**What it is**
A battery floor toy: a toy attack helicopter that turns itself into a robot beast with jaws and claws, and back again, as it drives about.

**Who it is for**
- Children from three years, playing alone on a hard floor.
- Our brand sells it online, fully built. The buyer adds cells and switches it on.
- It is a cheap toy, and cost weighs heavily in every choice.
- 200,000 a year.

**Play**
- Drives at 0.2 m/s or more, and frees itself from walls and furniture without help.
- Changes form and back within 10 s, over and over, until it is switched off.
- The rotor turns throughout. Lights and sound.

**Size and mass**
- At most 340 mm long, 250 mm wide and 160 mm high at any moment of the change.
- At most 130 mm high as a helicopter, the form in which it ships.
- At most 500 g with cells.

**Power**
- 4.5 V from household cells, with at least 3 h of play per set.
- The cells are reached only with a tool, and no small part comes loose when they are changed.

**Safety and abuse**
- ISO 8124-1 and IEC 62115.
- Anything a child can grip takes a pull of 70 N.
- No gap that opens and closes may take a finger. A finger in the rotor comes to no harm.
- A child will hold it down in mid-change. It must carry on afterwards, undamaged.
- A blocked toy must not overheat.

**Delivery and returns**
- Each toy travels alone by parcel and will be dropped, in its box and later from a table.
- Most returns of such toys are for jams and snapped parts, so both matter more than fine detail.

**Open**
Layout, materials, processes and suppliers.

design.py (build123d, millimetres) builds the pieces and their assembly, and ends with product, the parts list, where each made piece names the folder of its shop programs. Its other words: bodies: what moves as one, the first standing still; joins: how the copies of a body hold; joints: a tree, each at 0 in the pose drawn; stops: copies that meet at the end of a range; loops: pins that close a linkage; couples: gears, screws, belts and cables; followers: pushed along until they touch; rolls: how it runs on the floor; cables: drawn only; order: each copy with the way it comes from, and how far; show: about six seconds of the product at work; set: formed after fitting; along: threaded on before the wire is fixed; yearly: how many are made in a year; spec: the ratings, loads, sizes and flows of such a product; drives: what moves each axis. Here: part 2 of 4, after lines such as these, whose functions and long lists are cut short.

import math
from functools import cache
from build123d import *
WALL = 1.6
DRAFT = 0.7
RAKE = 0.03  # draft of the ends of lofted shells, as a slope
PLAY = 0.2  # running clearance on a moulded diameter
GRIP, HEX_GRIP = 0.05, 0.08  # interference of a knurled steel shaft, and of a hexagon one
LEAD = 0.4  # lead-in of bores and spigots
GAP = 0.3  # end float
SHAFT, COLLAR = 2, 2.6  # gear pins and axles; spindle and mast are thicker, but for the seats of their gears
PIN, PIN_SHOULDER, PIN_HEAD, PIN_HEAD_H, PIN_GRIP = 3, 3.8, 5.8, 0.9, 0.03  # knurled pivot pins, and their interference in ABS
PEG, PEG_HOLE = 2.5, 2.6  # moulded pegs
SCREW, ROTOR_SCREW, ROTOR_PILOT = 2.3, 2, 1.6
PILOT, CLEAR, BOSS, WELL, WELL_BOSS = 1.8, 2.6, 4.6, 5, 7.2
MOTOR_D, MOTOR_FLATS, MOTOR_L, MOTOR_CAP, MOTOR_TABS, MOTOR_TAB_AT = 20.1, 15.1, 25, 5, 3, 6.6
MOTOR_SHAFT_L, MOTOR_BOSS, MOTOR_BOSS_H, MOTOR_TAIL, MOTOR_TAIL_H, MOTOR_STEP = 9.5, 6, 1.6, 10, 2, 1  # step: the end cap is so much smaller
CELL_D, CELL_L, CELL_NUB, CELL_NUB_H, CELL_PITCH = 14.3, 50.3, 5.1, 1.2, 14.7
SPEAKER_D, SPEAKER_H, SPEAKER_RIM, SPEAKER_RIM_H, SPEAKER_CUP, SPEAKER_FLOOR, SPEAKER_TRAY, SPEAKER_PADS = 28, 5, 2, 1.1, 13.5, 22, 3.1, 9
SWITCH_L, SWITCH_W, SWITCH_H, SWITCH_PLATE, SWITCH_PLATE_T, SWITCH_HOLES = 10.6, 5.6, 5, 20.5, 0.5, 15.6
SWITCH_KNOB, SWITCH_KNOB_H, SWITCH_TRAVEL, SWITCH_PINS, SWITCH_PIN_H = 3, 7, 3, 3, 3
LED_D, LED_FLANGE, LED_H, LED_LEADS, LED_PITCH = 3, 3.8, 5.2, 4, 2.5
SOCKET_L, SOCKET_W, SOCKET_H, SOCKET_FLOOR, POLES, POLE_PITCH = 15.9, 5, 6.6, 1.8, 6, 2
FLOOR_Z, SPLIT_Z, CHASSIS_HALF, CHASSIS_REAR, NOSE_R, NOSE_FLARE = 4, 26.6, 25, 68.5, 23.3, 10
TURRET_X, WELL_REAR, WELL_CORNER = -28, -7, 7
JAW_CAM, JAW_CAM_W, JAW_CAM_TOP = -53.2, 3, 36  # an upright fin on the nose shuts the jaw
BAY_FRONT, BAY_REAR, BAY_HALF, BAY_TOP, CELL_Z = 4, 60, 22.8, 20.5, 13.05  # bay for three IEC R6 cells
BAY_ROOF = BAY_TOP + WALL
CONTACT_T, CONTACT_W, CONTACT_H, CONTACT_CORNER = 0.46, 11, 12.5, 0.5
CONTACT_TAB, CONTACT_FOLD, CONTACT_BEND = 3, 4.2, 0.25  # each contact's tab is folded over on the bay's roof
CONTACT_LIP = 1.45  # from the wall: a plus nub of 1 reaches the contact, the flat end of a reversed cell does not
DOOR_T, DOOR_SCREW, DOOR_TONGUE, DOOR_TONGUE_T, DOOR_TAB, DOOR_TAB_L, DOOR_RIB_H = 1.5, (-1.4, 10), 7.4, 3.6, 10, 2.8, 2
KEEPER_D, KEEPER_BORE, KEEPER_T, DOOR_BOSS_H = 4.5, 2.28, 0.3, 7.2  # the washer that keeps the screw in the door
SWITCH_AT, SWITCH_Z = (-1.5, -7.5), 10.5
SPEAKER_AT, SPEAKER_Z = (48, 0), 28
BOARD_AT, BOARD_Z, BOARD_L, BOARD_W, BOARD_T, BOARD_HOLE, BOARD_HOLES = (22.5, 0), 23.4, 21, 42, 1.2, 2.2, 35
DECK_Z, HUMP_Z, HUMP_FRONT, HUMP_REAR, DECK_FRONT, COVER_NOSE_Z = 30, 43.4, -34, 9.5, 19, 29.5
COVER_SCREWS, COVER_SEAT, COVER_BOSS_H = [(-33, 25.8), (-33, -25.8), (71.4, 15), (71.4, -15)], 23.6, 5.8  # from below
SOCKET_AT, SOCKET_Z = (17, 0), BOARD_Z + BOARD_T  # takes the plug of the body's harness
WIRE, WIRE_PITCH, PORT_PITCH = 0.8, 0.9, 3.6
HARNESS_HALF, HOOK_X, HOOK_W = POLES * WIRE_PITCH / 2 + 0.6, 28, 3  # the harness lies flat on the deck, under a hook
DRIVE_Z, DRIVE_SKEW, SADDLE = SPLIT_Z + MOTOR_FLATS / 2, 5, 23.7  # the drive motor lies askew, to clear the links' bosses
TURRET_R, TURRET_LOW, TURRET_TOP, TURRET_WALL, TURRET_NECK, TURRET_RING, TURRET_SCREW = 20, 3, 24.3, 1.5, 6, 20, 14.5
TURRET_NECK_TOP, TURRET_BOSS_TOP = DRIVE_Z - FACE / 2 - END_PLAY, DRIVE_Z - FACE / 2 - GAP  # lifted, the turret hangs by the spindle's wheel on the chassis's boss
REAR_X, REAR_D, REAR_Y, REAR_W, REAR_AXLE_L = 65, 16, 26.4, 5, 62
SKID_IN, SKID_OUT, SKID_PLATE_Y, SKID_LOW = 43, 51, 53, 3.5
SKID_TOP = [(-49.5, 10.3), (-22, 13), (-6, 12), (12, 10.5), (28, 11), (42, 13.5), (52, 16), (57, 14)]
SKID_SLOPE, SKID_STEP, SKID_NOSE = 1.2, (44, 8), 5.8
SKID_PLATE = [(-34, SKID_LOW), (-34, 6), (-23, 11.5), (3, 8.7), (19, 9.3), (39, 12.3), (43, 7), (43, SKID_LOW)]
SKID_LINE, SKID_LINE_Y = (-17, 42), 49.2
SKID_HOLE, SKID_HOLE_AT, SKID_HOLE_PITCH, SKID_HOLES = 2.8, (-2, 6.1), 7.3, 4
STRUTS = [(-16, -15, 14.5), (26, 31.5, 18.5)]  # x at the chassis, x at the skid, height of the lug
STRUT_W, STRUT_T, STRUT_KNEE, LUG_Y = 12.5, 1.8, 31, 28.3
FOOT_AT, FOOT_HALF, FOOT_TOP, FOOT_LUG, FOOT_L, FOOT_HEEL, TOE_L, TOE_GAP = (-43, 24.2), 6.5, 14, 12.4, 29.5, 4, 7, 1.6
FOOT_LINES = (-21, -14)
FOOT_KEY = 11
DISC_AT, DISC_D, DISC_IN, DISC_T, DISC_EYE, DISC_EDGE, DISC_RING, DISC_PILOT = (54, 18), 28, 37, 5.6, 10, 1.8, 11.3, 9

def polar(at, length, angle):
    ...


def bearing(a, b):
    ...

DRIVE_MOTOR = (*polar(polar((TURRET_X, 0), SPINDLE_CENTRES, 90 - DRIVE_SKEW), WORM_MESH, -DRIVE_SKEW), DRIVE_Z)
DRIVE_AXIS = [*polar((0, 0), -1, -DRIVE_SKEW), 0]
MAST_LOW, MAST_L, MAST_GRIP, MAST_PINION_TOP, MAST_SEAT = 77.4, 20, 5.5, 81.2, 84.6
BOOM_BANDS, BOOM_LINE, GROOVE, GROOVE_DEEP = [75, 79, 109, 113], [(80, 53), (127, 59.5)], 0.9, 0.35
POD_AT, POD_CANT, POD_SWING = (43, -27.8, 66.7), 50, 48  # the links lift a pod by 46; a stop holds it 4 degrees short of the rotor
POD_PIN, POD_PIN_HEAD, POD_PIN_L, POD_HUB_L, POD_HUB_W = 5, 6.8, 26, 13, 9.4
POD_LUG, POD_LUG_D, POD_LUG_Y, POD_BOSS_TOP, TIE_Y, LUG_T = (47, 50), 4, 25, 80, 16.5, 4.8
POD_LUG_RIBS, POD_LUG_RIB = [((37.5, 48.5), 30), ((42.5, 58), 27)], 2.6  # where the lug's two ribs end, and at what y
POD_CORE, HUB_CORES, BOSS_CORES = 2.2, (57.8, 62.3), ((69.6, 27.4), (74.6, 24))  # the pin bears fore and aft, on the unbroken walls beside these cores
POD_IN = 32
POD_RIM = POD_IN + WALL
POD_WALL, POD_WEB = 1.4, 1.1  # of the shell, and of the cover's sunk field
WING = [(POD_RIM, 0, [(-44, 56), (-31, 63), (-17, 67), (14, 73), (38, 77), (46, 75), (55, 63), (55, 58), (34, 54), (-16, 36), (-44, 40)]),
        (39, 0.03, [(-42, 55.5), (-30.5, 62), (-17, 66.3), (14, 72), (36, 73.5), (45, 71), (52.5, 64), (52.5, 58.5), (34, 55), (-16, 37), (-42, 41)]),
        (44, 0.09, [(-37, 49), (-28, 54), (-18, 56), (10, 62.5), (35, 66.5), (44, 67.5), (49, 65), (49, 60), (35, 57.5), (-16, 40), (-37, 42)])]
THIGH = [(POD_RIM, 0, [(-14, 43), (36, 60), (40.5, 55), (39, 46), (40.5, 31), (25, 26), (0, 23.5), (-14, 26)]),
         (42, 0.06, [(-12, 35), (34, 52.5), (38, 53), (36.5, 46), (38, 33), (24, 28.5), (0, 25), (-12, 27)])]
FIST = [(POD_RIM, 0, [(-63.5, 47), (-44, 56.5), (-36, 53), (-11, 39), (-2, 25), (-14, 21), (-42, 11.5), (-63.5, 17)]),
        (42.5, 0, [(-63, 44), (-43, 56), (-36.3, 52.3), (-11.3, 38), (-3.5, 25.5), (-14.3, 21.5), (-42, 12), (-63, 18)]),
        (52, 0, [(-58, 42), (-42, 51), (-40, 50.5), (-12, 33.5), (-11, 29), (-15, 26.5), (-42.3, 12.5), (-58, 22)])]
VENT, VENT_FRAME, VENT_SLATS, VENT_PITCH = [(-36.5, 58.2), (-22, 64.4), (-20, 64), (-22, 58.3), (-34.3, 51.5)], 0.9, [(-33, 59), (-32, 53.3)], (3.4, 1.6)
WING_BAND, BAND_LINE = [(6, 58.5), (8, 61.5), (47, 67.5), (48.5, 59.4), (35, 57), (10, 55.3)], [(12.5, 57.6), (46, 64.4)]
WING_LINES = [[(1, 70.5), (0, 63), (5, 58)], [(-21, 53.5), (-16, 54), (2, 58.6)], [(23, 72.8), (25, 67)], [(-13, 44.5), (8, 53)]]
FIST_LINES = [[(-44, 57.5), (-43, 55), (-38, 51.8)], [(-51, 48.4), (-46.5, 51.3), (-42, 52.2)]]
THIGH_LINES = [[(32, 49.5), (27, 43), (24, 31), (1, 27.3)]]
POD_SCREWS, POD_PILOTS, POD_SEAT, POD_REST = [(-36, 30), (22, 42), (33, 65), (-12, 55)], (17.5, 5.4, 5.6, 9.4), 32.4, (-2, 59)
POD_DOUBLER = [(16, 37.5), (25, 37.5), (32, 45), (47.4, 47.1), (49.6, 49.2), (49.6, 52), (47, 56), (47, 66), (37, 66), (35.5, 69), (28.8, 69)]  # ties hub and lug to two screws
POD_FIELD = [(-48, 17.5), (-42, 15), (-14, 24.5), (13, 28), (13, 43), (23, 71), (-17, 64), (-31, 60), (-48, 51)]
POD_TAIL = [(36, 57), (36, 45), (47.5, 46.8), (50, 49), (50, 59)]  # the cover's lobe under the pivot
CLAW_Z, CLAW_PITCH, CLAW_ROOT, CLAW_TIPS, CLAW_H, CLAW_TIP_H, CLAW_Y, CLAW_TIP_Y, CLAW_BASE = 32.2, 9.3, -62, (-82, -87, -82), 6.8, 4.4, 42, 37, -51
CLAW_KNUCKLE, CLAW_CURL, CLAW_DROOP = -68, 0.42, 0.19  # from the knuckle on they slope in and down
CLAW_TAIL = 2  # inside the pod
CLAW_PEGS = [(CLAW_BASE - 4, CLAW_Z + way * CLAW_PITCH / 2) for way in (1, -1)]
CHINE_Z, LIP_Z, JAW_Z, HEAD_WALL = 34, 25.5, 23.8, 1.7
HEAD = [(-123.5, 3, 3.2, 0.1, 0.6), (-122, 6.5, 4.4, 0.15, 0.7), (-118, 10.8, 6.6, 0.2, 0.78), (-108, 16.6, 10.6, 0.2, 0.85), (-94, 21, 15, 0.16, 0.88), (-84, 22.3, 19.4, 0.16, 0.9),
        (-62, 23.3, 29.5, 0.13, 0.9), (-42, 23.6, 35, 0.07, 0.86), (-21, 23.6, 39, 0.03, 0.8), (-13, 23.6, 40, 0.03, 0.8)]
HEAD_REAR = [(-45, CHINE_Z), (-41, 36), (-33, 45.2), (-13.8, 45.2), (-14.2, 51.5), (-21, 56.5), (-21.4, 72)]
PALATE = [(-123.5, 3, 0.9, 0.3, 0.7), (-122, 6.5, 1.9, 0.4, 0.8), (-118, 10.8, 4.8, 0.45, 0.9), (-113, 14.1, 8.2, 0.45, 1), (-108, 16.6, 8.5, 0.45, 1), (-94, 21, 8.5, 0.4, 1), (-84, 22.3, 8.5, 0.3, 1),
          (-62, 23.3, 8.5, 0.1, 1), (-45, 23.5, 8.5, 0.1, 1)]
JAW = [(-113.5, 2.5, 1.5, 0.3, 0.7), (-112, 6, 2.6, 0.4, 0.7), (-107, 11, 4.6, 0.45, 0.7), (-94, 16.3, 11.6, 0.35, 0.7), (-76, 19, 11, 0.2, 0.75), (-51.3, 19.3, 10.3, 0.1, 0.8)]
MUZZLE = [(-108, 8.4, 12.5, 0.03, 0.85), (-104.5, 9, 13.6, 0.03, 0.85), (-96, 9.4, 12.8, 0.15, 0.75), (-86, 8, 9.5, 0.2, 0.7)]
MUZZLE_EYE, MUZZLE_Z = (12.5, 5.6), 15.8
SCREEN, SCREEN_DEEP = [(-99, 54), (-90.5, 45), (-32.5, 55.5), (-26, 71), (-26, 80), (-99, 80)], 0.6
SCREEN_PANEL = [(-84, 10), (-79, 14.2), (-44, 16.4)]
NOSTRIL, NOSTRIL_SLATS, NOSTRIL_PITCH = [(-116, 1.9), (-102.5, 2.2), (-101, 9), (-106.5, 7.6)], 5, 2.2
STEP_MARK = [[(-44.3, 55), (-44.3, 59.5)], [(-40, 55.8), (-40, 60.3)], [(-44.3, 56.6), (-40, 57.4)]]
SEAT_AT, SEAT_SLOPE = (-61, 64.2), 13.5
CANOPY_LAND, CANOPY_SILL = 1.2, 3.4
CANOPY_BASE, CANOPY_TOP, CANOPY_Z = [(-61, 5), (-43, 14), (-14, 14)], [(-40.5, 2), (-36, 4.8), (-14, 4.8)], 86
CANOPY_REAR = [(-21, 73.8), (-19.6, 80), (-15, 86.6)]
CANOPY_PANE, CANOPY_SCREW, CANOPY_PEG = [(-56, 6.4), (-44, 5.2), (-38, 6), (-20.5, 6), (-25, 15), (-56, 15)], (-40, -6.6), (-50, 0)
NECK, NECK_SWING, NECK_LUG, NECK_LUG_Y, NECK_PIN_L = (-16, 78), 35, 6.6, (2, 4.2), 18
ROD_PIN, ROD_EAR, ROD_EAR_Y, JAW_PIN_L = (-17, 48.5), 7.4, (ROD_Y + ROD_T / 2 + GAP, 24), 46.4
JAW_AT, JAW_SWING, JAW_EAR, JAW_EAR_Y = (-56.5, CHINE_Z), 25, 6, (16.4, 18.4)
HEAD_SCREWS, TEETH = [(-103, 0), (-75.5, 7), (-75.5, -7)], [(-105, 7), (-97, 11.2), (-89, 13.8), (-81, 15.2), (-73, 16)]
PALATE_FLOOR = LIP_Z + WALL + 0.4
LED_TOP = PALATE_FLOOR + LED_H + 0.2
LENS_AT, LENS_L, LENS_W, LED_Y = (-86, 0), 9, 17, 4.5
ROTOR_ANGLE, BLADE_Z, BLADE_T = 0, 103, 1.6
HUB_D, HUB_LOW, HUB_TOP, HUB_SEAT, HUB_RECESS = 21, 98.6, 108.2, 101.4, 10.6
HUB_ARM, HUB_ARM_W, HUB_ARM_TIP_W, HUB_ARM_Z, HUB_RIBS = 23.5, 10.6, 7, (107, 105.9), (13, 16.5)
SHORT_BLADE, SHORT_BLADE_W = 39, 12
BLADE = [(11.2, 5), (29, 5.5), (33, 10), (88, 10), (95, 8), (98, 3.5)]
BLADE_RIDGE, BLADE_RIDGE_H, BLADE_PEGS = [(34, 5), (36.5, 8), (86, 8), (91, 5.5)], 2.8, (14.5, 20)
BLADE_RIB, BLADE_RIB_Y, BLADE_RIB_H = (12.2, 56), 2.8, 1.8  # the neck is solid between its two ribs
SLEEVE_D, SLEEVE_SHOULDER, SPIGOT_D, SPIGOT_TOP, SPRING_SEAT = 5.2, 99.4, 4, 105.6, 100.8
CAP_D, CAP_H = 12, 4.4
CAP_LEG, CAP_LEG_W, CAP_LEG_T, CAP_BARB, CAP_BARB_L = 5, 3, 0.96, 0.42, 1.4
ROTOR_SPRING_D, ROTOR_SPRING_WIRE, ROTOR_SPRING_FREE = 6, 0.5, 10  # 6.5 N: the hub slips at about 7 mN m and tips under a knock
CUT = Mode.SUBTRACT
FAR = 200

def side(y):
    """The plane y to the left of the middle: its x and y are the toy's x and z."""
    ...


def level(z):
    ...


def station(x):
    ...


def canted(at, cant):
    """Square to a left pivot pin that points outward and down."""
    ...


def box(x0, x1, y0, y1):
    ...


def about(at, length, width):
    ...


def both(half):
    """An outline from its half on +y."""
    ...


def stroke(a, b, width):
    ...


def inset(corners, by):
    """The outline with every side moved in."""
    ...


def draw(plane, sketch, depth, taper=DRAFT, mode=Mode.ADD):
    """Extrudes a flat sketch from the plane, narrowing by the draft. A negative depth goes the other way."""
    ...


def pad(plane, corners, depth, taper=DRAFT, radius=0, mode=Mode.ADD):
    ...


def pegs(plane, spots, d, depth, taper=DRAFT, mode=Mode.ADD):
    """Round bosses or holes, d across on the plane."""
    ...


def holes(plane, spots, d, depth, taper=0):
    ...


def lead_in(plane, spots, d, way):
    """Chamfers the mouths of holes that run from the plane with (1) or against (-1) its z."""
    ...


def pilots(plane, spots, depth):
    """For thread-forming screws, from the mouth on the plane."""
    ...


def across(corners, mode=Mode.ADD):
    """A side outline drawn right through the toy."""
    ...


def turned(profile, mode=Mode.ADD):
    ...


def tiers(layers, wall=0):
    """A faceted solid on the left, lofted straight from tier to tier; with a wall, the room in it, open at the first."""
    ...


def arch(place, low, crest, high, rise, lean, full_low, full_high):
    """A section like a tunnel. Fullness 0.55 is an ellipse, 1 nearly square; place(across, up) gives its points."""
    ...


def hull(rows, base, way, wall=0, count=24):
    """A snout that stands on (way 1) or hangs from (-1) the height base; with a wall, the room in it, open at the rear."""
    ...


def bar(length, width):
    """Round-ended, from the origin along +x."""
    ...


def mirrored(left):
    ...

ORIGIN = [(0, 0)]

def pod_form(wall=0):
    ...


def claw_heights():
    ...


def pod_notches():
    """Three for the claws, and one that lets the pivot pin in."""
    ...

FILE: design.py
@cache
def make_left_pod():
    with BuildPart() as room:
        add(pod_form(POD_WALL))
        pegs(side(POD_RIM - 1), POD_SCREWS, BOSS, 25, -DRAFT, CUT)
    face, reach = side(POD_RIM + 3), 18
    with BuildPart() as raised:  # the vent's frame and louvres, and the side band, stand proud of the wing
        pad(face, VENT, reach, 0, 0.8)
        pad(face, inset(VENT, VENT_FRAME), reach, 0, mode=CUT)
        for k in range(3):
            pad(face, stroke(*[(x + k * VENT_PITCH[0], z + k * VENT_PITCH[1]) for x, z in VENT_SLATS], 1.4), reach, 0)
        pad(face, WING_BAND, reach, 0, 1)
        pad(face, stroke(*BAND_LINE, GROOVE), reach, 0, mode=CUT)
        add(tiers(WING, -0.9), mode=Mode.INTERSECT)
    with BuildPart() as lines:
        for line in WING_LINES + FIST_LINES + THIGH_LINES:
            for a, b in zip(line, line[1:]):
                pad(face, stroke(a, b, GROOVE), reach, 0)
        add(pod_form(GROOVE_DEEP), mode=CUT)
    with BuildPart() as pod:
        add(pod_form())
        add(lines.part, mode=CUT)
        add(raised.part)
        add(room.part, mode=CUT)
        add(pod_notches(), mode=CUT)
        for spot, depth in zip(POD_SCREWS, POD_PILOTS):
            pilots(side(POD_RIM), [spot], depth)
    return pod.part


def make_right_pod():
    return mirrored(make_left_pod())


def pod_hub():
    """The hub's outline across the toy: its two thrust faces are square to the pin."""
    top, way, plate = POD_AT[1:], 180 + POD_CANT, -POD_IN - WALL / 2
    end = polar(top, POD_HUB_L, way)
    lower, upper = [polar(p, POD_HUB_W / 2, way + 90) for p in (top, end)], [polar(top, POD_HUB_W / 2, way - 90), polar(end, POD_PIN_HEAD / 2 + LEAD, way - 90)]
    return [lower[0], upper[0], (plate, upper[0][1] + 0.3), (plate, upper[0][1] + (plate - upper[0][0]) * math.tan(math.radians(POD_CANT))), upper[1], lower[1]]


@cache
def pod_hub_solid():
    with BuildPart() as blank:
        for depth in (-14, 7):
            pad(side(POD_RIM), about((POD_AT[0], POD_AT[2]), POD_HUB_W + 0.2, 40), depth)
    with BuildPart() as hub:
        pad(station(POD_AT[0] - POD_HUB_W), pod_hub(), 2 * POD_HUB_W, 0)
        add(blank.part, mode=Mode.INTERSECT)
        for way in (1, -1):  # its inner corners clear the body
            pad(canted(POD_AT, POD_CANT).offset(-1), [(way * 1.6, -POD_HUB_W / 2 - 1), (way * (POD_HUB_W / 2 + 1), -1.6), (way * (POD_HUB_W / 2 + 1), -POD_HUB_W / 2 - 1)], POD_HUB_L + 1, 0, mode=CUT)
    return hub.part


def lug_rib(end, y):
    """Braces the lug against a hand that pushes the raised pod down."""
    run = Vector(end[0] - POD_LUG[0], 0, end[1] - POD_LUG[1])
    with BuildPart() as rib:
        pad(side(POD_IN), stroke(POD_LUG, end, POD_LUG_RIB), POD_LUG_Y - POD_IN, 1)
        split(bisect_by=Plane((POD_LUG[0], -POD_LUG_Y - 0.2, POD_LUG[1]), z_dir=Vector(0, run.length, 0) + run.normalized() * (y - POD_LUG_Y)), keep=Keep.BOTTOM)
    return rib.part


@cache
def pod_cover_moulding():
    with BuildPart() as field:
        pad(side(POD_RIM), POD_FIELD, POD_WEB - WALL, 0, 2)
        holes(side(POD_RIM), POD_SCREWS, WELL_BOSS + 2, -WALL)
    with BuildPart() as cover:
        for outline in (WING[0][2], THIGH[0][2], FIST[0][2], POD_TAIL):
            pad(side(POD_IN), outline, WALL, 0)
        add(field.part, mode=CUT)
        pad(side(POD_IN), POD_DOUBLER, -WALL, 2, 1.5)
        add(pod_hub_solid())
        pegs(side(POD_IN), [POD_LUG], POD_LUG_D + 0.2, POD_LUG_Y - POD_IN, 1.2)  # the lift link's finger presses here
        fillet(cover.edges().filter_by(GeomType.CIRCLE).sort_by(Axis.Y)[-1], 1.6)
        add([lug_rib(end, y) for end, y in POD_LUG_RIBS])
        pegs(side(POD_RIM), CLAW_PEGS, PEG, 2.5, 0)
        holes(side(POD_IN), POD_SCREWS, CLEAR, WALL)
        holes(side(POD_SEAT), POD_SCREWS, WELL, -2 * WALL)
        for depth in (POD_HUB_L, -POD_HUB_L):  # core out the hub
            holes(side(POD_RIM), [(POD_AT[0], z) for z in HUB_CORES], POD_CORE, depth, -DRAFT)
    return cover.part


def make_left_pod_cover():
    with BuildPart() as cover:
        add(pod_cover_moulding())
        holes(canted(POD_AT, POD_CANT).offset(-1), ORIGIN, POD_PIN + PLAY, POD_HUB_L + 2)  # drilled in a jig
    return cover.part


def make_right_pod_cover():
    return mirrored(make_left_pod_cover())


def claw(tip, wall=0):
    """About the middle of its root, z outward."""
    past, wires = float(wall > 0), []
    for x, high, out in ((tip + wall, CLAW_TIP_H - 1.2 + 0.8 * past, CLAW_TIP_Y - 1.2 + 0.8 * past), (tip + 1.5 + wall, CLAW_TIP_H, CLAW_TIP_Y + 0.2), (tip + 7, CLAW_H - 1, CLAW_Y - 2), (CLAW_KNUCKLE, CLAW_H, CLAW_Y), (CLAW_ROOT + CLAW_TAIL + past, CLAW_H, CLAW_Y)):
        run = max(CLAW_KNUCKLE - x, 0)
        wires.append(arch(lambda y, z: (x - CLAW_ROOT + math.copysign(RAKE, CLAW_ROOT - x) * z, y - CLAW_DROOP * run, z - past - CLAW_CURL * run), wall - high / 2, 0, high / 2 - wall, out - POD_RIM - wall + past, 0.04, 1, 1))
    return Solid.make_loft(wires, ruled=True)


def make_left_claws():
    with BuildPart() as claws:
        pad(Plane.XY, box(0.4, CLAW_BASE - CLAW_ROOT, -CLAW_PITCH - 2.8, CLAW_PITCH + 2.8), WALL, 0)
        for z, tip in zip(claw_heights(), CLAW_TIPS):
            with Locations((0, z - CLAW_Z)):
                add(claw(tip))
                add(claw(tip, 1.3), mode=CUT)
        holes(Plane.XY, [(x - CLAW_ROOT, z - CLAW_Z) for x, z in CLAW_PEGS], PEG_HOLE, WALL)
    return claws.part


def make_right_claws():
    return mirrored(make_left_claws())


# ---- Head
@cache
def head_skin(wall=0):
    return hull(HEAD, CHINE_Z, 1, wall, 30)


@cache
def palate_skin(wall=0):
    return hull(PALATE, CHINE_Z, -1, wall)


@cache
def jaw_form(wall=0):
    with BuildPart() as form:
        add(hull(JAW, JAW_Z, -1, wall))
        add(hull([(MUZZLE[0][0] + 1.2 * bool(wall), *MUZZLE[0][1:]), *MUZZLE[1:]], JAW_Z, -1, wall, 8))
    return form.part


def seat_z(x):
    return SEAT_AT[1] + (x - SEAT_AT[0]) * math.tan(math.radians(SEAT_SLOPE))


def under_seat(lift=0):
    return [(-FAR, 0), (-FAR, SEAT_AT[1] + lift), (SEAT_AT[0], SEAT_AT[1] + lift), (0, seat_z(0) + lift), (FAR, seat_z(0) + lift), (FAR, 0)]


def canopy_form(wall=0):
    """From a narrow upright land on the seat to the flat roof; with a wall, the room in it, open below and behind."""
    past = float(wall > 0)
    base, top = [[(x + past * (x == half[-1][0]) * (2 * wall + 1), y) for x, y in both(half)] for half in (CANOPY_BASE, CANOPY_TOP)]
    rims = [[(x, y, seat_z(x) + z) for x, y in inset(base, by + 1.15 * wall)] for z, by in ((-past, 0), (CANOPY_LAND - 0.3 * wall, 0.05))]
    return Solid.make_loft([Wire.make_polygon(rim) for rim in (*rims, [(x, y, CANOPY_Z - wall) for x, y in inset(top, 0.6 * wall)])], ruled=True)


HEAD_BEHIND = [*HEAD_REAR, (HEAD_REAR[-1][0] - 3, FAR), (FAR, FAR), (FAR, -FAR), (HEAD_REAR[0][0], -FAR)]
CANOPY_BEHIND = [(CANOPY_REAR[0][0], -FAR), *CANOPY_REAR, (FAR, CANOPY_REAR[-1][1]), (FAR, -FAR)]
NECK_TONGUE = [(-29, seat_z(-29) - 0.5), (HEAD_REAR[-1][0], HEAD_REAR[-1][1] + 0.3), polar(NECK, NECK_LUG / 2 - 0.05, -60), polar(NECK, NECK_LUG / 2 - 0.05, 115)]
CANOPY_FLOOR = seat_z(CANOPY_SCREW[0]) + 5


def lug(at, d, tongue, faces):
    """A round eye on a tongue, between two heights y. Its sides lean in above and below the pin."""
    (low, high), lean = sorted(faces), 20 * math.tan(math.radians(DRAFT))
    with BuildPart() as eye:
        with BuildSketch(side(-high - 1)):
            with Locations(at):
                Circle(d / 2)
            Polygon(*tongue, align=None)
        extrude(amount=high - low + 2)
        pad(station(-FAR), [(low, at[1]), (low + lean, at[1] - 20), (high - lean, at[1] - 20), (high, at[1]), (high - lean, at[1] + 20), (low + lean, at[1] + 20)], 2 * FAR, 0, mode=Mode.INTERSECT)
    return eye.part


@cache
def door_steps():
    """A step is marked on each door."""
    with BuildPart() as steps:
        for a, b in STEP_MARK:
            across(stroke(a, b, GROOVE))
        add(head_skin(SCREEN_DEEP + 0.2), mode=CUT)
    return steps.part


@cache
def make_head():
    with BuildPart() as sunk:  # the windscreen round its raised middle pane, and two louvred nostrils
        across(SCREEN)
        pad(level(CHINE_Z), both(SCREEN_PANEL), 40, radius=1.5, mode=CUT)
        for way in (1, -1):
            pad(level(CHINE_Z), [(x, way * y) for x, y in NOSTRIL], 20, 0, 0.5)
        for k in range(NOSTRIL_SLATS):
            pad(level(CHINE_Z), about((NOSTRIL[0][0] + (k + 1.2) * NOSTRIL_PITCH, 0), 0.9, 24), 20, 0, mode=CUT)
        add(head_skin(SCREEN_DEEP), mode=CUT)
    with BuildPart() as plinth:
        pad(level(SEAT_AT[1] - 6), inset(both(CANOPY_BASE), -0.8), 20, 1.5)
        across([(-FAR, seat_z(-FAR)), (FAR, seat_z(FAR)), (-FAR, FAR)], CUT)
    with BuildPart() as room:
        add(head_skin(HEAD_WALL))
        pegs(level(CHINE_Z), HEAD_SCREWS, BOSS, 35, -0.5, CUT)
        pad(level(LED_TOP + 0.1), about(LENS_AT, 1, 2 * LED_Y - 2), 25, -0.5, mode=CUT)  # this rib bears on the LEDs, and so holds the lens down
        pegs(level(CANOPY_FLOOR - 8.5), [CANOPY_SCREW], BOSS, 12, -DRAFT, CUT)
        for way in (1, -1):  # thick ears hold the rod pin, close up to the rods
            pad(level(HEAD_REAR[2][1] - 1), box(ROD_PIN[0] - ROD_EAR / 2, 0, way * (ROD_EAR_Y[0] + 0.1), way * FAR), 13, -0.55, mode=CUT)
    with BuildPart() as head:
        add(head_skin())
        for way in (1, -1):
            pad(level(HEAD_REAR[2][1]), box(ROD_PIN[0] - ROD_EAR / 2, 0, way * (ROD_EAR_Y[0] + 2), way * (ROD_EAR_Y[1] + 0.03)), ROD_EAR, 0.55)
        add(sunk.part, mode=CUT)
        add(door_steps(), mode=CUT)
        add(plinth.part)
        add(room.part, mode=CUT)
        across(HEAD_BEHIND, CUT)
        pad(level(LED_TOP + 0.1), about(LENS_AT, 1, 2 * LED_Y - 2), CHINE_Z - LED_TOP - 0.1, -0.5)
        for way in (1, -1):  # lugs for the neck pin
            add(lug(NECK, NECK_LUG, NECK_TONGUE, [way * y for y in NECK_LUG_Y]))
        holes(side(-FAR), [NECK], PIN - PIN_GRIP, 2 * FAR)
        holes(side(-FAR), [ROD_PIN], PIN, 2 * FAR)
        holes(side(-FAR), [JAW_AT], SHAFT + PLAY, 2 * FAR)
        pegs(level(CANOPY_FLOOR - 6), [CANOPY_SCREW], BOSS + 0.2, 6)
        pilots(level(CANOPY_FLOOR), [CANOPY_SCREW], -9)
        holes(level(SEAT_AT[1] - 4), [CANOPY_PEG], PEG_HOLE, 10)
        for spot, depth in zip(HEAD_SCREWS, (9.6, 19, 19)):
            pilots(level(CHINE_Z), [spot], depth)
    return head.part


def make_canopy():
    with BuildPart() as panes:
        for way in (1, -1):
            pad(level(SEAT_AT[1]), [(x, way * y) for x, y in CANOPY_PANE], 30, -DRAFT)
        across(under_seat(CANOPY_SILL), CUT)
        add(canopy_form(0.5), mode=CUT)
    with BuildPart() as room:
        add(canopy_form(WALL))
        pegs(level(CANOPY_FLOOR), [CANOPY_SCREW], WELL_BOSS + 0.4, 20, -DRAFT, CUT)
        pegs(level(seat_z(CANOPY_PEG[0]) - 1), [CANOPY_PEG], PEG - 0.1, 20, -DRAFT, CUT)
    with BuildPart() as canopy:
        add(canopy_form())
        add(panes.part, mode=CUT)
        add(room.part, mode=CUT)
        across(CANOPY_BEHIND, CUT)
        holes(level(CANOPY_FLOOR + WALL), [CANOPY_SCREW], WELL + 0.4, 20, -DRAFT)
        holes(level(CANOPY_FLOOR), [CANOPY_SCREW], CLEAR, WALL)
        pegs(level(seat_z(CANOPY_PEG[0]) + 1), [CANOPY_PEG], PEG - 0.05, -3, 0)
    return canopy.part

JAW_SLOT = (JAW_AT[0] - JAW_EAR / 2 - 1.6, JAW_AT[0] + JAW_EAR / 2 / math.cos(math.radians(JAW_SWING)) + (CHINE_Z - LIP_Z - 0.1) * math.tan(math.radians(JAW_SWING)))
PALATE_SEAT = CHINE_Z - WALL


@cache
def palate_windows():
    floor, high = level(LIP_Z - 1), CHINE_Z - LIP_Z + 2
    with BuildPart() as windows:
        for way in (1, -1):  # the jaw's ears swing in these slots, and stop at their rear ends
            pad(floor, box(*JAW_SLOT, way * (JAW_EAR_Y[0] - GAP), way * (JAW_EAR_Y[1] + GAP)), high)
        pegs(floor, [(TURRET_X, 0)], 2 * NOSE_R + 2, high)
        pad(floor, box(JAW_CAM - 1, TURRET_X, -JAW_CAM_W / 2 - 1, JAW_CAM_W / 2 + 1), high)
        pad(floor, box(PALATE[-1][0] - 0.3, 0, -CHASSIS_HALF, CHASSIS_HALF), high)
        pad(floor, about(LENS_AT, LENS_L, LENS_W), PALATE_FLOOR - LIP_Z + 1, 0, 2)
    return windows.part


def make_palate():
    with BuildPart() as room:
        add(palate_skin(WALL))
        pegs(level(CHINE_Z), HEAD_SCREWS, WELL_BOSS, LIP_Z - CHINE_Z, -DRAFT, CUT)
    with BuildPart() as palate:
        add(palate_skin())
        pegs(level(LIP_Z + 1.2), [(x, way * y) for x, y in TEETH for way in (1, -1)], 2.6, -2.7, 17)
        add(room.part, mode=CUT)
        pad(level(PALATE_FLOOR), about(LENS_AT, LENS_L + 2, LENS_W + 2), -1, 0, 3)  # the lens's seat
        add(palate_windows(), mode=CUT)
        holes(level(PALATE_SEAT), HEAD_SCREWS, WELL, LIP_Z - CHINE_Z, -DRAFT)
        holes(level(PALATE_SEAT), HEAD_SCREWS, CLEAR, WALL)
        holes(side(-FAR), [JAW_AT], SHAFT + PLAY, 2 * FAR)
    return palate.part


JAW_HEEL = JAW_AT[0] + JAW_EAR / 2
JAW_BEHIND = [(JAW_HEEL, FAR), (JAW_HEEL, CHINE_Z), (JAW_HEEL + 0.2, JAW_Z - 3), (JAW_HEEL + 0.3, 0), (FAR, 0), (FAR, FAR)]


def jaw_ear(way):
    """Upright, from the jaw's floor to the pin."""
    with BuildPart() as ear:
        pad(level(JAW_Z - 12), box(JAW_AT[0] - JAW_EAR / 2 - 0.3, JAW_HEEL + 1, way * (JAW_EAR_Y[0] - 0.1), way * (JAW_EAR_Y[1] + 0.2)), CHINE_Z - JAW_Z + 12 + JAW_EAR / 2, 0.55)
        across([(-FAR, CHINE_Z), (JAW_AT[0] - JAW_EAR / 2, CHINE_Z + 1), (JAW_AT[0] - 1, CHINE_Z + JAW_EAR / 2), (JAW_AT[0] + 1, CHINE_Z + JAW_EAR / 2), (JAW_HEEL, CHINE_Z + 1), (JAW_HEEL, FAR), (-FAR, FAR)], CUT)
    return ear.part


def make_jaw():
    ears = [jaw_ear(way) for way in (1, -1)]
    with BuildPart() as room:
        add(jaw_form(WALL))
        add(ears, mode=CUT)
    with BuildPart() as tops:
        add(ears)
        split(bisect_by=level(JAW_Z))
    with BuildPart() as jaw:
        add(jaw_form())
        add(room.part, mode=CUT)
        add(tops.part)
        across(JAW_BEHIND, CUT)
        holes(side(-FAR), [JAW_AT], SHAFT - PIN_GRIP, 2 * FAR)
        add(muzzle_eye(), mode=CUT)
    return jaw.part


def muzzle_eye(depth=1.5):
    with BuildPart() as eye:
        pad(station(MUZZLE[0][0] + 1.2), about((0, MUZZLE_Z), *MUZZLE_EYE), -depth, 0, 2.6)
        pegs(station(MUZZLE[0][0] + 1.2), [(0, MUZZLE_Z)], 3.2, -0.8, 5, CUT)
    return eye.part


def make_lens():
    spots = [(0, LED_Y), (0, -LED_Y)]
    with BuildPart() as lens:
        pad(Plane.XY, about((0, 0), LENS_L - 0.1, LENS_W - 0.1), -WALL, 0, 2)
        pad(Plane.XY, about((0, 0), LENS_L + 2, LENS_W + 2), 1, 0, 3)
        pegs(level(1), spots, LED_D + 2.6, LED_H - 1.8)
        holes(level(LED_H - 0.8), spots, LED_D + 0.1, 0.8 - LED_H)
    return lens.part


# ---- Rotor
def hub_arm():
    """One of the hub's four arms, along +x."""
    with BuildPart() as arm:
        pad(level(BLADE_Z + BLADE_T), both([(6, HUB_ARM_W / 2 + 0.6), (HUB_ARM, HUB_ARM_TIP_W / 2)]), HUB_TOP - BLADE_Z - BLADE_T, 3, 2)
        across([(HUB_D / 2 - 6, HUB_ARM_Z[0] + 0.6), (HUB_ARM + 1, HUB_ARM_Z[1]), (HUB_ARM + 1, FAR), (HUB_D / 2 - 6, FAR)], CUT)
        for x in HUB_RIBS:
            pad(level(HUB_ARM_Z[1]), about((x, 0), 1.6, 8.5 - (x - HUB_RIBS[0]) / 3), 1.9 - (x - HUB_RIBS[0]) / 10, 3, 0.7)
    return arm.part


def make_rotor_hub():
    with BuildPart() as hub:
        pegs(level(BLADE_Z), ORIGIN, HUB_D, HUB_TOP - BLADE_Z, 2)
        pegs(level(BLADE_Z), ORIGIN, HUB_D, HUB_LOW - BLADE_Z, 2)
        pad(level(BLADE_Z), about((0, 0), 2 * SHORT_BLADE, SHORT_BLADE_W), BLADE_T, 3, 4)
        with PolarLocations(0, 4):
            add(hub_arm())
        for way in (1, -1):  # gussets under the short blades
            pad(side(-0.8), [(way * (HUB_D / 2 - 1), BLADE_Z), (way * HUB_ARM, BLADE_Z), (way * (HUB_D / 2 - 1), BLADE_Z - 3)], WALL, 0)
        turned([(HUB_D / 2 - 1.5, HUB_LOW), (HUB_D / 2 - 1.7, HUB_TOP - WALL), (HUB_RECESS / 2 + 1.5, HUB_TOP - WALL), (HUB_RECESS / 2 + 1.4, SLEEVE_SHOULDER), (0, SLEEVE_SHOULDER), (0, HUB_LOW)], CUT)
        holes(level(HUB_TOP), ORIGIN, HUB_RECESS, HUB_SEAT - HUB_TOP, 0.5)
        holes(level(SPRING_SEAT), ORIGIN, ROTOR_SPRING_D + GAP, HUB_SEAT - SPRING_SEAT)  # centres the spring
        holes(level(SLEEVE_SHOULDER), ORIGIN, SPIGOT_D + PLAY, SPRING_SEAT - SLEEVE_SHOULDER, -10)
        for way in (1, -1):  # the cap's barbs catch in these windows
            pad(level(SLEEVE_SHOULDER), about((way * (HUB_RECESS / 2 + 0.7), 0), 2.8, CAP_LEG_W + 0.8), HUB_TOP - CAP_LEG + 0.05 - SLEEVE_SHOULDER, mode=CUT)
        pegs(level(BLADE_Z + BLADE_T), [(0, way * r) for r in BLADE_PEGS for way in (1, -1)], PEG, -BLADE_T - BLADE_RIB_H, 0)  # root pins of the long blades
    return hub.part


def make_long_blade():
    with BuildPart() as blade:
        pad(Plane.XY, both(BLADE), BLADE_T, 2, 1.5)
        pad(level(BLADE_T), both(BLADE_RIDGE), BLADE_RIDGE_H, 14, 2)
        fillet(blade.faces().sort_by(Axis.Z)[-1].edges(), 0.8)
        pad(Plane.XY, inset(both(BLADE_RIDGE), 1.3), BLADE_T + BLADE_RIDGE_H - 1.4, 14, 1.5, CUT)
        for way in (1, -1):  # ribs under the ridge
            pad(level(BLADE_T + BLADE_RIDGE_H - 1.4), box(BLADE_RIDGE[0][0] + 1, BLADE_RIB[1], way * (BLADE_RIB_Y - 0.7), way * (BLADE_RIB_Y + 0.7)), 1.4 - BLADE_T - BLADE_RIDGE_H)
            pad(Plane.XY, box(BLADE_RIDGE[0][0], BLADE_RIB[1] - 0.1, way * (BLADE_RIB_Y - 0.6), way * (BLADE_RIB_Y + 0.6)), -BLADE_RIB_H, 2)
        pad(Plane.XY, both([(BLADE_RIB[0], BLADE[0][1] - 0.6), (BLADE_RIDGE[0][0] + 1, BLADE[1][1] - 0.6)]), -BLADE_RIB_H, 14, 1.5)
        across([(BLADE_RIDGE[1][0], -BLADE_RIB_H), (BLADE_RIB[1], -0.2), (BLADE_RIB[1], -FAR), (BLADE_RIDGE[1][0], -FAR)], CUT)
        holes(level(-BLADE_RIB_H), [(r, 0) for r in BLADE_PEGS], PEG_HOLE, BLADE_T + BLADE_RIB_H)
    return blade.part


def make_rotor_cap():
    out, bore = HUB_RECESS / 2 - 0.1, HUB_RECESS / 2 - 1.2
    with BuildPart() as legs:  # two snap legs
        turned([(out - CAP_LEG_T, 0), (out, 0), (out, -CAP_LEG), (HUB_RECESS / 2 + CAP_BARB - 0.04, -CAP_LEG), (HUB_RECESS / 2 + CAP_BARB - 0.04, -CAP_LEG - 0.3), (out - 0.2, -CAP_LEG - CAP_BARB_L), (out - CAP_LEG_T + 0.06, -CAP_LEG - CAP_BARB_L)])
        pad(Plane.XY, about((0, 0), CAP_D, CAP_LEG_W), -CAP_D, 0.5, mode=Mode.INTERSECT)
    with BuildPart() as guides:
        turned([(bore, 0), (out, 0), (out, -1.5), (bore, -1.5)])
        pad(Plane.XY, about((0, 0), CAP_LEG_W, CAP_D), -CAP_D, 0, mode=Mode.INTERSECT)
    with BuildPart() as cap:
        with BuildSketch(Plane.XZ):
            with BuildLine():
                Polyline((bore, 0), (CAP_D / 2, 0), (CAP_D / 2 - 0.05, 0.7))
                ThreePointArc((CAP_D / 2 - 0.05, 0.7), (0.33 * CAP_D, 0.76 * CAP_H), (0.8, CAP_H))
                Polyline((0.8, CAP_H), (0, CAP_H), (0, CAP_H - 1.4), (0.8, CAP_H - 1.4))
                ThreePointArc((0.8, CAP_H - 1.4), (bore - 0.8, 2), (bore, 0))
            make_face()
        revolve(axis=Axis.Z)
        add([legs.part, guides.part])
    return cap.part


def make_mast_sleeve():
    with BuildPart() as sleeve:
        pegs(level(SLEEVE_SHOULDER), ORIGIN, SLEEVE_D, MAST_SEAT + GAP - SLEEVE_SHOULDER, 0.5)
        pegs(level(SLEEVE_SHOULDER), ORIGIN, SPIGOT_D, SPIGOT_TOP - SLEEVE_SHOULDER, 0.5)
        holes(level(MAST_LOW + MAST_L), ORIGIN, COLLAR - GRIP, -MAST_GRIP)
        holes(level(MAST_LOW + MAST_L - MAST_GRIP), ORIGIN, COLLAR + 0.1, -MAST_L, -0.5)
        holes(level(SPIGOT_TOP), ORIGIN, ROTOR_PILOT, MAST_LOW + MAST_L - SPIGOT_TOP, 0.5)
    return sleeve.part


# ---- Skids, feet and discs
def skid_form(wall=0):
    past, wires = float(wall > 0), []
    for y, drop in ((SKID_IN - 1, -0.2), (SKID_OUT + 1, SKID_SLOPE + 0.2)):
        crest = Edge.make_spline([(x, -y, z - drop - wall) for x, z in SKID_TOP])
        (x0, z0), (x1, z1) = SKID_TOP[0], SKID_TOP[-1]
        wires.append(Wire([crest, *Wire.make_polygon([(x1, -y, z1 - drop - wall), (x1, -y, SKID_LOW - past), (x0, -y, SKID_LOW - past), (x0, -y, z0 - drop - wall)], close=False).edges()]))
    with BuildPart() as form:
        add(Solid.make_loft(wires, ruled=True))
        pad(level(SKID_LOW - past), inset(box(SKID_TOP[0][0] + 0.2, SKID_TOP[-1][0] - 0.2, -SKID_OUT, -SKID_IN), wall), 16, 1.5, 2.5 - wall, Mode.INTERSECT)
    return form.part


SKID_BEHIND = [(-FAR, -FAR), (-FAR, SKID_NOSE), (SKID_TOP[0][0], SKID_NOSE), (SKID_PLATE[0][0], SKID_LOW), (SKID_STEP[0], SKID_LOW), (SKID_STEP[0] + 2, SKID_STEP[1]), (FAR, SKID_STEP[1]), (FAR, -FAR)]


def strut_end(x):
    return SKID_TOP[1 if x < 0 else 4][1] - STRUT_T - 0.4


def strut(x, out_x, z, low=0, high=STRUT_T):
    """From the chassis's lug down to the skid; low and high are taken from its underside."""
    return Solid.make_loft([Wire.make_polygon([(cx + dx, -y, h + dz) for dx, dz in box(-STRUT_W / 2, STRUT_W / 2, low, high)])
                            for cx, y, h in ((x, CHASSIS_HALF + 0.2, z), (x, STRUT_KNEE, z), (out_x, SKID_IN + 1, strut_end(x)))], ruled=True)


SKID_HOLE_FLOOR = SKID_OUT - 0.3


def skid_holes():
    return [(SKID_HOLE_AT[0] + k * SKID_HOLE_PITCH, SKID_HOLE_AT[1]) for k in range(SKID_HOLES)]


@cache
def make_left_skid():
    with BuildPart() as plate:
        pad(side(SKID_OUT - 1), SKID_PLATE, 4, 0)
        pad(level(SKID_LOW), [(-33.5, -SKID_OUT + 1), (-31.5, -SKID_PLATE_Y), (42.5, -SKID_PLATE_Y), (42.8, -SKID_OUT + 1)], 12, 2, mode=Mode.INTERSECT)
    with BuildPart() as line:
        pad(level(SKID_LOW + 1), box(*SKID_LINE, -SKID_LINE_Y - GROOVE / 2, -SKID_LINE_Y + GROOVE / 2), 16, 0)
        add(skid_form(GROOVE_DEEP), mode=CUT)
    with BuildPart() as skid:
        add(skid_form())
        add(line.part, mode=CUT)
        add(plate.part)
        for x, out_x, z in STRUTS:
            add(strut(x, out_x, z))
            pad(level(SKID_LOW), about((out_x, -SKID_IN - 0.5), STRUT_W - 1.6, 1.2), strut_end(x) + 1 - SKID_LOW, -DRAFT)
            holes(level(z), [(x, -LUG_Y)], CLEAR, STRUT_T)
        add(skid_form(WALL), mode=CUT)
        across(SKID_BEHIND, CUT)
        holes(side(SKID_HOLE_FLOOR), skid_holes(), SKID_HOLE, 4)
    return skid.part


def make_right_skid():
    return mirrored(make_left_skid())


def foot_form(wall=0):
    """About its screw, toes to -x."""
    past = float(wall > 0)
    with BuildPart() as form:
        pad(level(FLOOR_Z - past), inset(box(-FOOT_L + TOE_L * past, FOOT_HEEL + 3 * past, -FOOT_HALF, FOOT_HALF), wall), FOOT_TOP - FLOOR_Z - wall + past, 2, 1)
    return form.part


FOOT_BEHIND = [(-FOOT_HEEL - 1, -FAR), (-FOOT_HEEL - 1, FLOOR_Z), (-FOOT_HEEL - 0.5, FOOT_LUG), (FAR, FOOT_LUG), (FAR, -FAR)]


def make_foot():
    with BuildPart() as lines:
        for x in FOOT_LINES:
            pad(level(FLOOR_Z), about((x, 0), GROOVE - 0.2, 3 * FOOT_HALF), FOOT_TOP, -DRAFT)
        add(foot_form(GROOVE_DEEP), mode=CUT)
    with BuildPart() as foot:
        add(foot_form())
        add(lines.part, mode=CUT)
        add(foot_form(WALL), mode=CUT)
        across(FOOT_BEHIND, CUT)
        for way in (1, -1):  # the heel clears the chassis
            pad(level(FOOT_LUG - 1), [(-3.5, way * (FOOT_HALF + 0.5)), (FOOT_HEEL + 1, way * 1.8), (FOOT_HEEL + 1, way * (FOOT_HALF + 0.5))], 4, 0, mode=CUT)
        across([(-FOOT_L - 1, FOOT_TOP - 4.4), (-FOOT_L + 5.5, FOOT_TOP + 0.1), (-FOOT_L - 1, FOOT_TOP + 0.1)], CUT)  # the toes' bevel
        for way in (1, -1):  # three toes
            pad(level(FLOOR_Z - 1), about((-FOOT_L, way * FOOT_HALF / 2.8), 2 * TOE_L - 3, TOE_GAP - 0.3), FOOT_TOP, -1, mode=CUT)
        holes(level(FOOT_LUG), ORIGIN, CLEAR, WALL)
    return foot.part


def disc_form(wall=0):
    past = float(wall > 0)
    with BuildPart() as form:
        pegs(level(-past), ORIGIN, DISC_D - 2 * wall, DISC_T - wall + past, 2)
        fillet(form.edges().sort_by(Axis.Z)[-1], DISC_EDGE - wall)
        pegs(level(WALL - wall - past * (wall >= WALL)), ORIGIN, DISC_EYE - 0.6 + 2 * wall, DISC_T + 1, -2, CUT)
    return form.part


def make_disc():
    with BuildPart() as disc:
        add(disc_form())
        add(disc_form(WALL), mode=CUT)
        turned([(DISC_RING - 0.1, DISC_T), (DISC_RING, DISC_T - GROOVE_DEEP), (DISC_RING + 0.6, DISC_T - GROOVE_DEEP), (DISC_RING + 0.7, DISC_T)], CUT)  # the line of a tyre
        holes(Plane.XY, ORIGIN, CLEAR, WALL)
    return disc.part


# ---- Chassis
def chassis_plan(wall=0):
    """A round nose about the turret that flares to straight sides."""
    r, half, rear = NOSE_R - wall, CHASSIS_HALF - wall, CHASSIS_REAR - wall
    tangent = polar((TURRET_X, 0), r, 90 + NOSE_FLARE)
    shoulder = tangent[0] + (half - tangent[1]) / math.tan(math.radians(NOSE_FLARE))
    with BuildSketch() as plan:
        with BuildLine():
            Polyline(*both([tangent, (shoulder, half), (rear, half)]))
            ThreePointArc(tangent, (TURRET_X - r, 0), (tangent[0], -tangent[1]))
        make_face()
        fillet(plan.vertices().group_by(Axis.X)[-1], 3.2 - wall)
    return plan.sketch


def turret_well(grow=0):
    with BuildPart() as well:
        draw(level(FLOOR_Z - grow), chassis_plan(WALL - grow), SPLIT_Z - WALL - FLOOR_Z + 2 * grow)
        reach = both([(-FAR, CHASSIS_HALF + 5), (WELL_REAR - WELL_CORNER - 7, CHASSIS_HALF + 5), (WELL_REAR, CHASSIS_HALF - WELL_CORNER - 2)])
        pad(level(FLOOR_Z - grow), inset(reach, -grow), SPLIT_Z, mode=Mode.INTERSECT)
    return well.part


def battery_bay(grow=0):
    with BuildPart() as bay:
        pad(level(FLOOR_Z - grow), inset(box(BAY_FRONT, BAY_REAR, -BAY_HALF, BAY_HALF), -grow), BAY_TOP - FLOOR_Z + 2 * grow, 0.6)
    return bay.part


def door_recess(grow=0):
    with BuildPart() as recess:
        pad(level(FLOOR_Z - grow), inset(box(DOOR_SCREW[0] - DOOR_TONGUE / 2 - GAP, BAY_FRONT + 1, DOOR_SCREW[1] - DOOR_TONGUE / 2 - GAP, DOOR_SCREW[1] + DOOR_TONGUE / 2 + GAP), -grow), DOOR_TONGUE_T + 2 * grow)
    return recess.part


def door_catch():
    """A notch under the bay's rear wall lets the door's tab through, onto the floor behind."""
    with BuildPart() as catch:
        pad(level(FLOOR_Z - 1), box(BAY_REAR - 1, BAY_REAR + WALL + 0.1, -DOOR_TAB / 2 - GAP, DOOR_TAB / 2 + GAP), 2 * WALL + 1.5)
    return catch.part


# Contacts: at the front or the rear, where across the bay, and over how many cells
CONTACTS = [(-1, -CELL_PITCH, 1), (1, -CELL_PITCH / 2, 2), (-1, CELL_PITCH / 2, 2), (1, CELL_PITCH, 1)]
CONTACT_LOW = BAY_TOP - CONTACT_H
CONTACT_KNEE = CONTACT_H + WALL - CONTACT_BEND
CONTACT_TIP = CONTACT_KNEE + math.pi / 2 * (CONTACT_BEND + CONTACT_T / 2) + CONTACT_FOLD - CONTACT_BEND  # in the flat
CONTACT_HOLE, CONTACT_HOLE_BACK = 1, 1.6  # solder hole, from the tab's tip


def contact_width(cells):
    return CONTACT_W + (cells - 1) * CELL_PITCH


def switch_screws():
    return [(SWITCH_AT[0], SWITCH_AT[1] + way * SWITCH_HOLES / 2) for way in (1, -1)]


def board_pegs():
    return [(BOARD_AT[0], BOARD_AT[1] + way * BOARD_HOLES / 2) for way in (1, -1)]


def chassis_lugs():
    """Under the skids' struts and the feet: place and height."""
    return [((x, way * LUG_Y), z) for x, _, z in STRUTS for way in (1, -1)] + [((FOOT_AT[0], way * FOOT_AT[1]), FOOT_LUG) for way in (1, -1)]


def lug_outline(at, width, root):
    """From inside the chassis's wall out past a screw."""
    with BuildSketch() as outline:
        with Locations(Location(at, bearing(at, root))):
            add(bar(math.dist(at, root), width))
    return outline.sketch


def cover_lug(at, width):
    return lug_outline(at, width, polar(at, 3, bearing(at, (TURRET_X, 0)) if at[0] < 0 else 180))


def motor_bed(z):
    """Level, from the drive motor's face aft along its axis."""
    return Plane((*DRIVE_MOTOR[:2], z), x_dir=-Vector(*DRIVE_AXIS), z_dir=(0, 0, 1))


def motor_fork(x, floor, d, flats):
    """A wall across the drive motor, open upward, in which a round of the motor sits."""
    section = Plane(motor_bed(DRIVE_Z).from_local_coords((x, 0)), x_dir=motor_bed(0).y_dir, z_dir=motor_bed(0).x_dir).offset(-WALL)
    with BuildSketch() as seat:
        Circle(d / 2)
        Polygon(*[(-y, x) for x, y in reversed(both([(0, d / 2), (1.4, d / 2), (3, d / 2 + LEAD)]))], align=None)
        Rectangle(2 * d, flats, mode=Mode.INTERSECT)
    with BuildPart() as fork:
        pad(motor_bed(floor), about((x, 0), WALL + 0.2, d + 4.4), DRIVE_Z + 2.4 - floor, 0.55)
        draw(section, seat.sketch, 2 * WALL, 0, CUT)
    return fork.part


def jaw_cam():
    """The open jaw's heel comes down in front of it, and is pushed forward: that shuts the jaw."""
    nose = TURRET_X - NOSE_R
    return [(JAW_CAM, FLOOR_Z), (JAW_CAM + 0.3, JAW_CAM_TOP - 2), (JAW_CAM + 1.4, JAW_CAM_TOP), (nose + 0.1, JAW_CAM_TOP), (nose + 0.25, SPLIT_Z), (nose + 1, SPLIT_Z), (nose + 1, FLOOR_Z)]


@cache
def make_chassis():
    with BuildPart() as cam:
        across(jaw_cam())
        pad(level(FLOOR_Z), about((JAW_CAM, 0), 10, JAW_CAM_W), JAW_CAM_TOP, 0.55, mode=Mode.INTERSECT)
    with BuildPart() as room:  # open upward: the switch's channel, the tray over the cells and the rear axle's pocket
        draw(level(SPLIT_Z), chassis_plan(WALL + 0.3), FLOOR_Z + WALL - SPLIT_Z)
        add(turret_well(WALL), mode=CUT)
        add(battery_bay(WALL), mode=CUT)
        add(door_recess(WALL), mode=CUT)
        pad(level(FLOOR_Z), box(-FAR, WELL_REAR - 4, -FAR, FAR), SPLIT_Z, mode=CUT)
        pad(level(FLOOR_Z), box(BAY_FRONT - WALL, BAY_REAR + WALL, -FAR, FAR), BAY_ROOF - FLOOR_Z, 0.6, mode=CUT)
    with BuildPart() as chassis:
        draw(level(FLOOR_Z), chassis_plan(), SPLIT_Z - FLOOR_Z)
        add(cam.part)
        for at, z in chassis_lugs():
            draw(level(FLOOR_Z), lug_outline(at, BOSS + 0.3, (at[0], math.copysign(CHASSIS_HALF - 1, at[1])) if z > FOOT_LUG else polar(at, 5.5, bearing(at, (TURRET_X, 0)))), z - FLOOR_Z)
        for at in COVER_SCREWS:
            draw(level(FLOOR_Z), cover_lug(at, WELL_BOSS + 0.6), SPLIT_Z - FLOOR_Z)
        for way in (1, -1):  # each foot sits over a wedge, which keeps it from turning on its screw
            wedge = [(FOOT_AT[0] + x, way * FOOT_AT[1] + y) for x, y in both([(-FOOT_KEY, FOOT_HALF - 2), (0, 2)])]
            pad(level(FLOOR_Z), wedge, FOOT_LUG - FLOOR_Z, radius=0.6)
            pad(level(FLOOR_Z), [(FOOT_AT[0] + x, way * FOOT_AT[1] + y) for x, y in both([(WALL - FOOT_KEY, 2.4), (-3, 1.1)])], FOOT_LUG - FLOOR_Z - WALL, mode=CUT)
        for way in (1, -1):  # pedestals for the discs
            pad(level(FLOOR_Z), box(DISC_AT[0] - 2.3, DISC_AT[0] + 2.3, way * (CHASSIS_HALF - 1), way * DISC_IN), DISC_AT[1] + 2.4 - FLOOR_Z, 0.55)
        add(room.part, mode=CUT)
        add([turret_well(), battery_bay(), door_recess(), door_catch()], mode=CUT)
        for way in (1, -1):  # ribs between the cells
            pad(level(BAY_TOP), about(((BAY_FRONT + BAY_REAR) / 2, way * CELL_PITCH / 2), 36, 1.3), -4)
        for end, y, cells in CONTACTS:  # slots for the contacts
            wall_x, half = (BAY_REAR, BAY_FRONT)[end < 0], contact_width(cells) / 2
            for way in (1, -1):
                pad(level(BAY_TOP), box(wall_x + end * 0.2, wall_x - end * CONTACT_LIP, y + way * (half - 1), y + way * (half + 1.3)), CONTACT_LOW - BAY_TOP, 0.55)
            pad(level(CONTACT_LOW), box(wall_x - end * 0.15, wall_x - end * 0.81, y - half - 0.15, y + half + 0.15), BAY_TOP - CONTACT_LOW, 0.55, mode=CUT)
            pad(level(BAY_TOP - 1), box(wall_x - end * 0.16, wall_x - end * 1.2, y - CONTACT_TAB / 2 - GAP, y + CONTACT_TAB / 2 + GAP), WALL + 1, 0, mode=CUT)
        pegs(level(SPLIT_Z), [(TURRET_X, 0)], TURRET_NECK + 3.4, TURRET_BOSS_TOP - SPLIT_Z)
        holes(level(SPLIT_Z - WALL), [(TURRET_X, 0)], TURRET_NECK + PLAY, TURRET_BOSS_TOP - SPLIT_Z + WALL, 0.5)
        lead_in(level(SPLIT_Z - WALL), [(TURRET_X, 0)], TURRET_NECK + PLAY, 1)
        add(motor_fork(-WALL / 2 - 0.1, SPLIT_Z, MOTOR_BOSS + 0.05, MOTOR_FLATS))  # the motor's boss, next to the worm, sets the mesh
        add(motor_fork(SADDLE, BAY_ROOF, MOTOR_D - MOTOR_STEP + 0.05, MOTOR_FLATS - MOTOR_STEP))  # and its end cap keeps it in line
        pad(motor_bed(BAY_ROOF), box(SADDLE, MOTOR_L + 2, -1, 1), DRIVE_Z - (MOTOR_FLATS - MOTOR_STEP) / 2 - PLAY - BAY_ROOF)
        pad(motor_bed(BAY_ROOF), box(MOTOR_L, MOTOR_L + 2.6, -1, 1), DRIVE_Z - MOTOR_TAIL / 2 - PLAY - BAY_ROOF)
        pegs(level(BAY_ROOF), board_pegs(), 4.2, BOARD_Z - BAY_ROOF)
        pegs(level(BOARD_Z), board_pegs(), BOARD_HOLE - PLAY, BOARD_T + 1.5, 2)
        with Locations(SPEAKER_AT):  # four posts under the speaker's rim
            with PolarLocations(0, 4, 45):
                add(speaker_post())
        pegs(level(FLOOR_Z + WALL), switch_screws(), BOSS, SWITCH_Z - FLOOR_Z - WALL)
        pilots(level(SWITCH_Z), switch_screws(), FLOOR_Z - SWITCH_Z)
        pad(level(FLOOR_Z), about(SWITCH_AT, SWITCH_KNOB + 1, SWITCH_KNOB + SWITCH_TRAVEL + 1), WALL, 0, mode=CUT)
        pegs(level(FLOOR_Z + DOOR_TONGUE_T + WALL), [DOOR_SCREW], BOSS + 0.2, DOOR_BOSS_H - WALL)
        pilots(level(FLOOR_Z + DOOR_TONGUE_T), [DOOR_SCREW], DOOR_BOSS_H)
        holes(level(FLOOR_Z + DOOR_TONGUE_T), [DOOR_SCREW], KEEPER_D + GAP, KEEPER_T + 0.1)
        for at, z in chassis_lugs():
            pilots(level(z), [at], FLOOR_Z - z)
        holes(level(FLOOR_Z), COVER_SCREWS, WELL + 0.2, COVER_SEAT - FLOOR_Z, 0.6)
        holes(level(COVER_SEAT), COVER_SCREWS, CLEAR, SPLIT_Z - COVER_SEAT)
        for way in (1, -1):
            pilots(side(way * DISC_IN), [DISC_AT], -way * DISC_PILOT)
        holes(side(-FAR), [(REAR_X, REAR_D / 2)], SHAFT + PLAY, 2 * FAR)
    return chassis.part


def speaker_post():
    with BuildPart() as post:
        pad(level(BAY_ROOF), box(SPEAKER_D / 2 - 1.6, SPEAKER_D / 2 + 1.4, -1, 1), SPEAKER_Z - SPEAKER_RIM_H - BAY_ROOF)
        pad(level(SPEAKER_Z - SPEAKER_RIM_H), box(SPEAKER_D / 2 + 0.15, SPEAKER_D / 2 + 1.3, -0.9, 0.9), SPEAKER_RIM_H, 0)
    return post.part


def cover_form(wall=0):
    past, nose = float(wall > 0), TURRET_X - NOSE_R
    with BuildPart() as form:
        draw(level(SPLIT_Z - past), chassis_plan(wall + 0.3), HUMP_Z)
        across(inset([(nose - 9, 0), (nose - 9, COVER_NOSE_Z), (nose + 1, COVER_NOSE_Z), (HUMP_FRONT, HUMP_Z), (HUMP_REAR, HUMP_Z), (DECK_FRONT, DECK_Z), (FAR, DECK_Z), (FAR, 0)], wall), Mode.INTERSECT)
    return form.part


@cache
def cover_windows():
    """For the plug, and under the hook."""
    with BuildPart() as windows:
        pad(level(SPLIT_Z), about(SOCKET_AT, SOCKET_W + 1, SOCKET_L + 1), HUMP_Z, -DRAFT, 0.6)
        pad(level(SPLIT_Z), box(HOOK_X - HOOK_W / 2 - 0.2, HOOK_X + HOOK_W / 2 + 0.2, -HARNESS_HALF - 0.2, HARNESS_HALF), DECK_Z + WIRE + WALL / 2 - SPLIT_Z, 0.55)
    return windows.part


def harness_hook():
    """Open to the left, and rounded where the wires bend."""
    with BuildSketch() as section:
        with Locations((HOOK_X, DECK_Z + WIRE + WALL / 2)):
            SlotOverall(HOOK_W, WALL)
    with BuildPart() as hook:
        draw(side(HARNESS_HALF), section.sketch, -2 * HARNESS_HALF - 1, 0)
        pad(level(DECK_Z), box(HOOK_X - HOOK_W / 2 - 0.2, HOOK_X + HOOK_W / 2 + 0.2, HARNESS_HALF, HARNESS_HALF + 2), WIRE + WALL + 0.1, 0)
    return hook.part
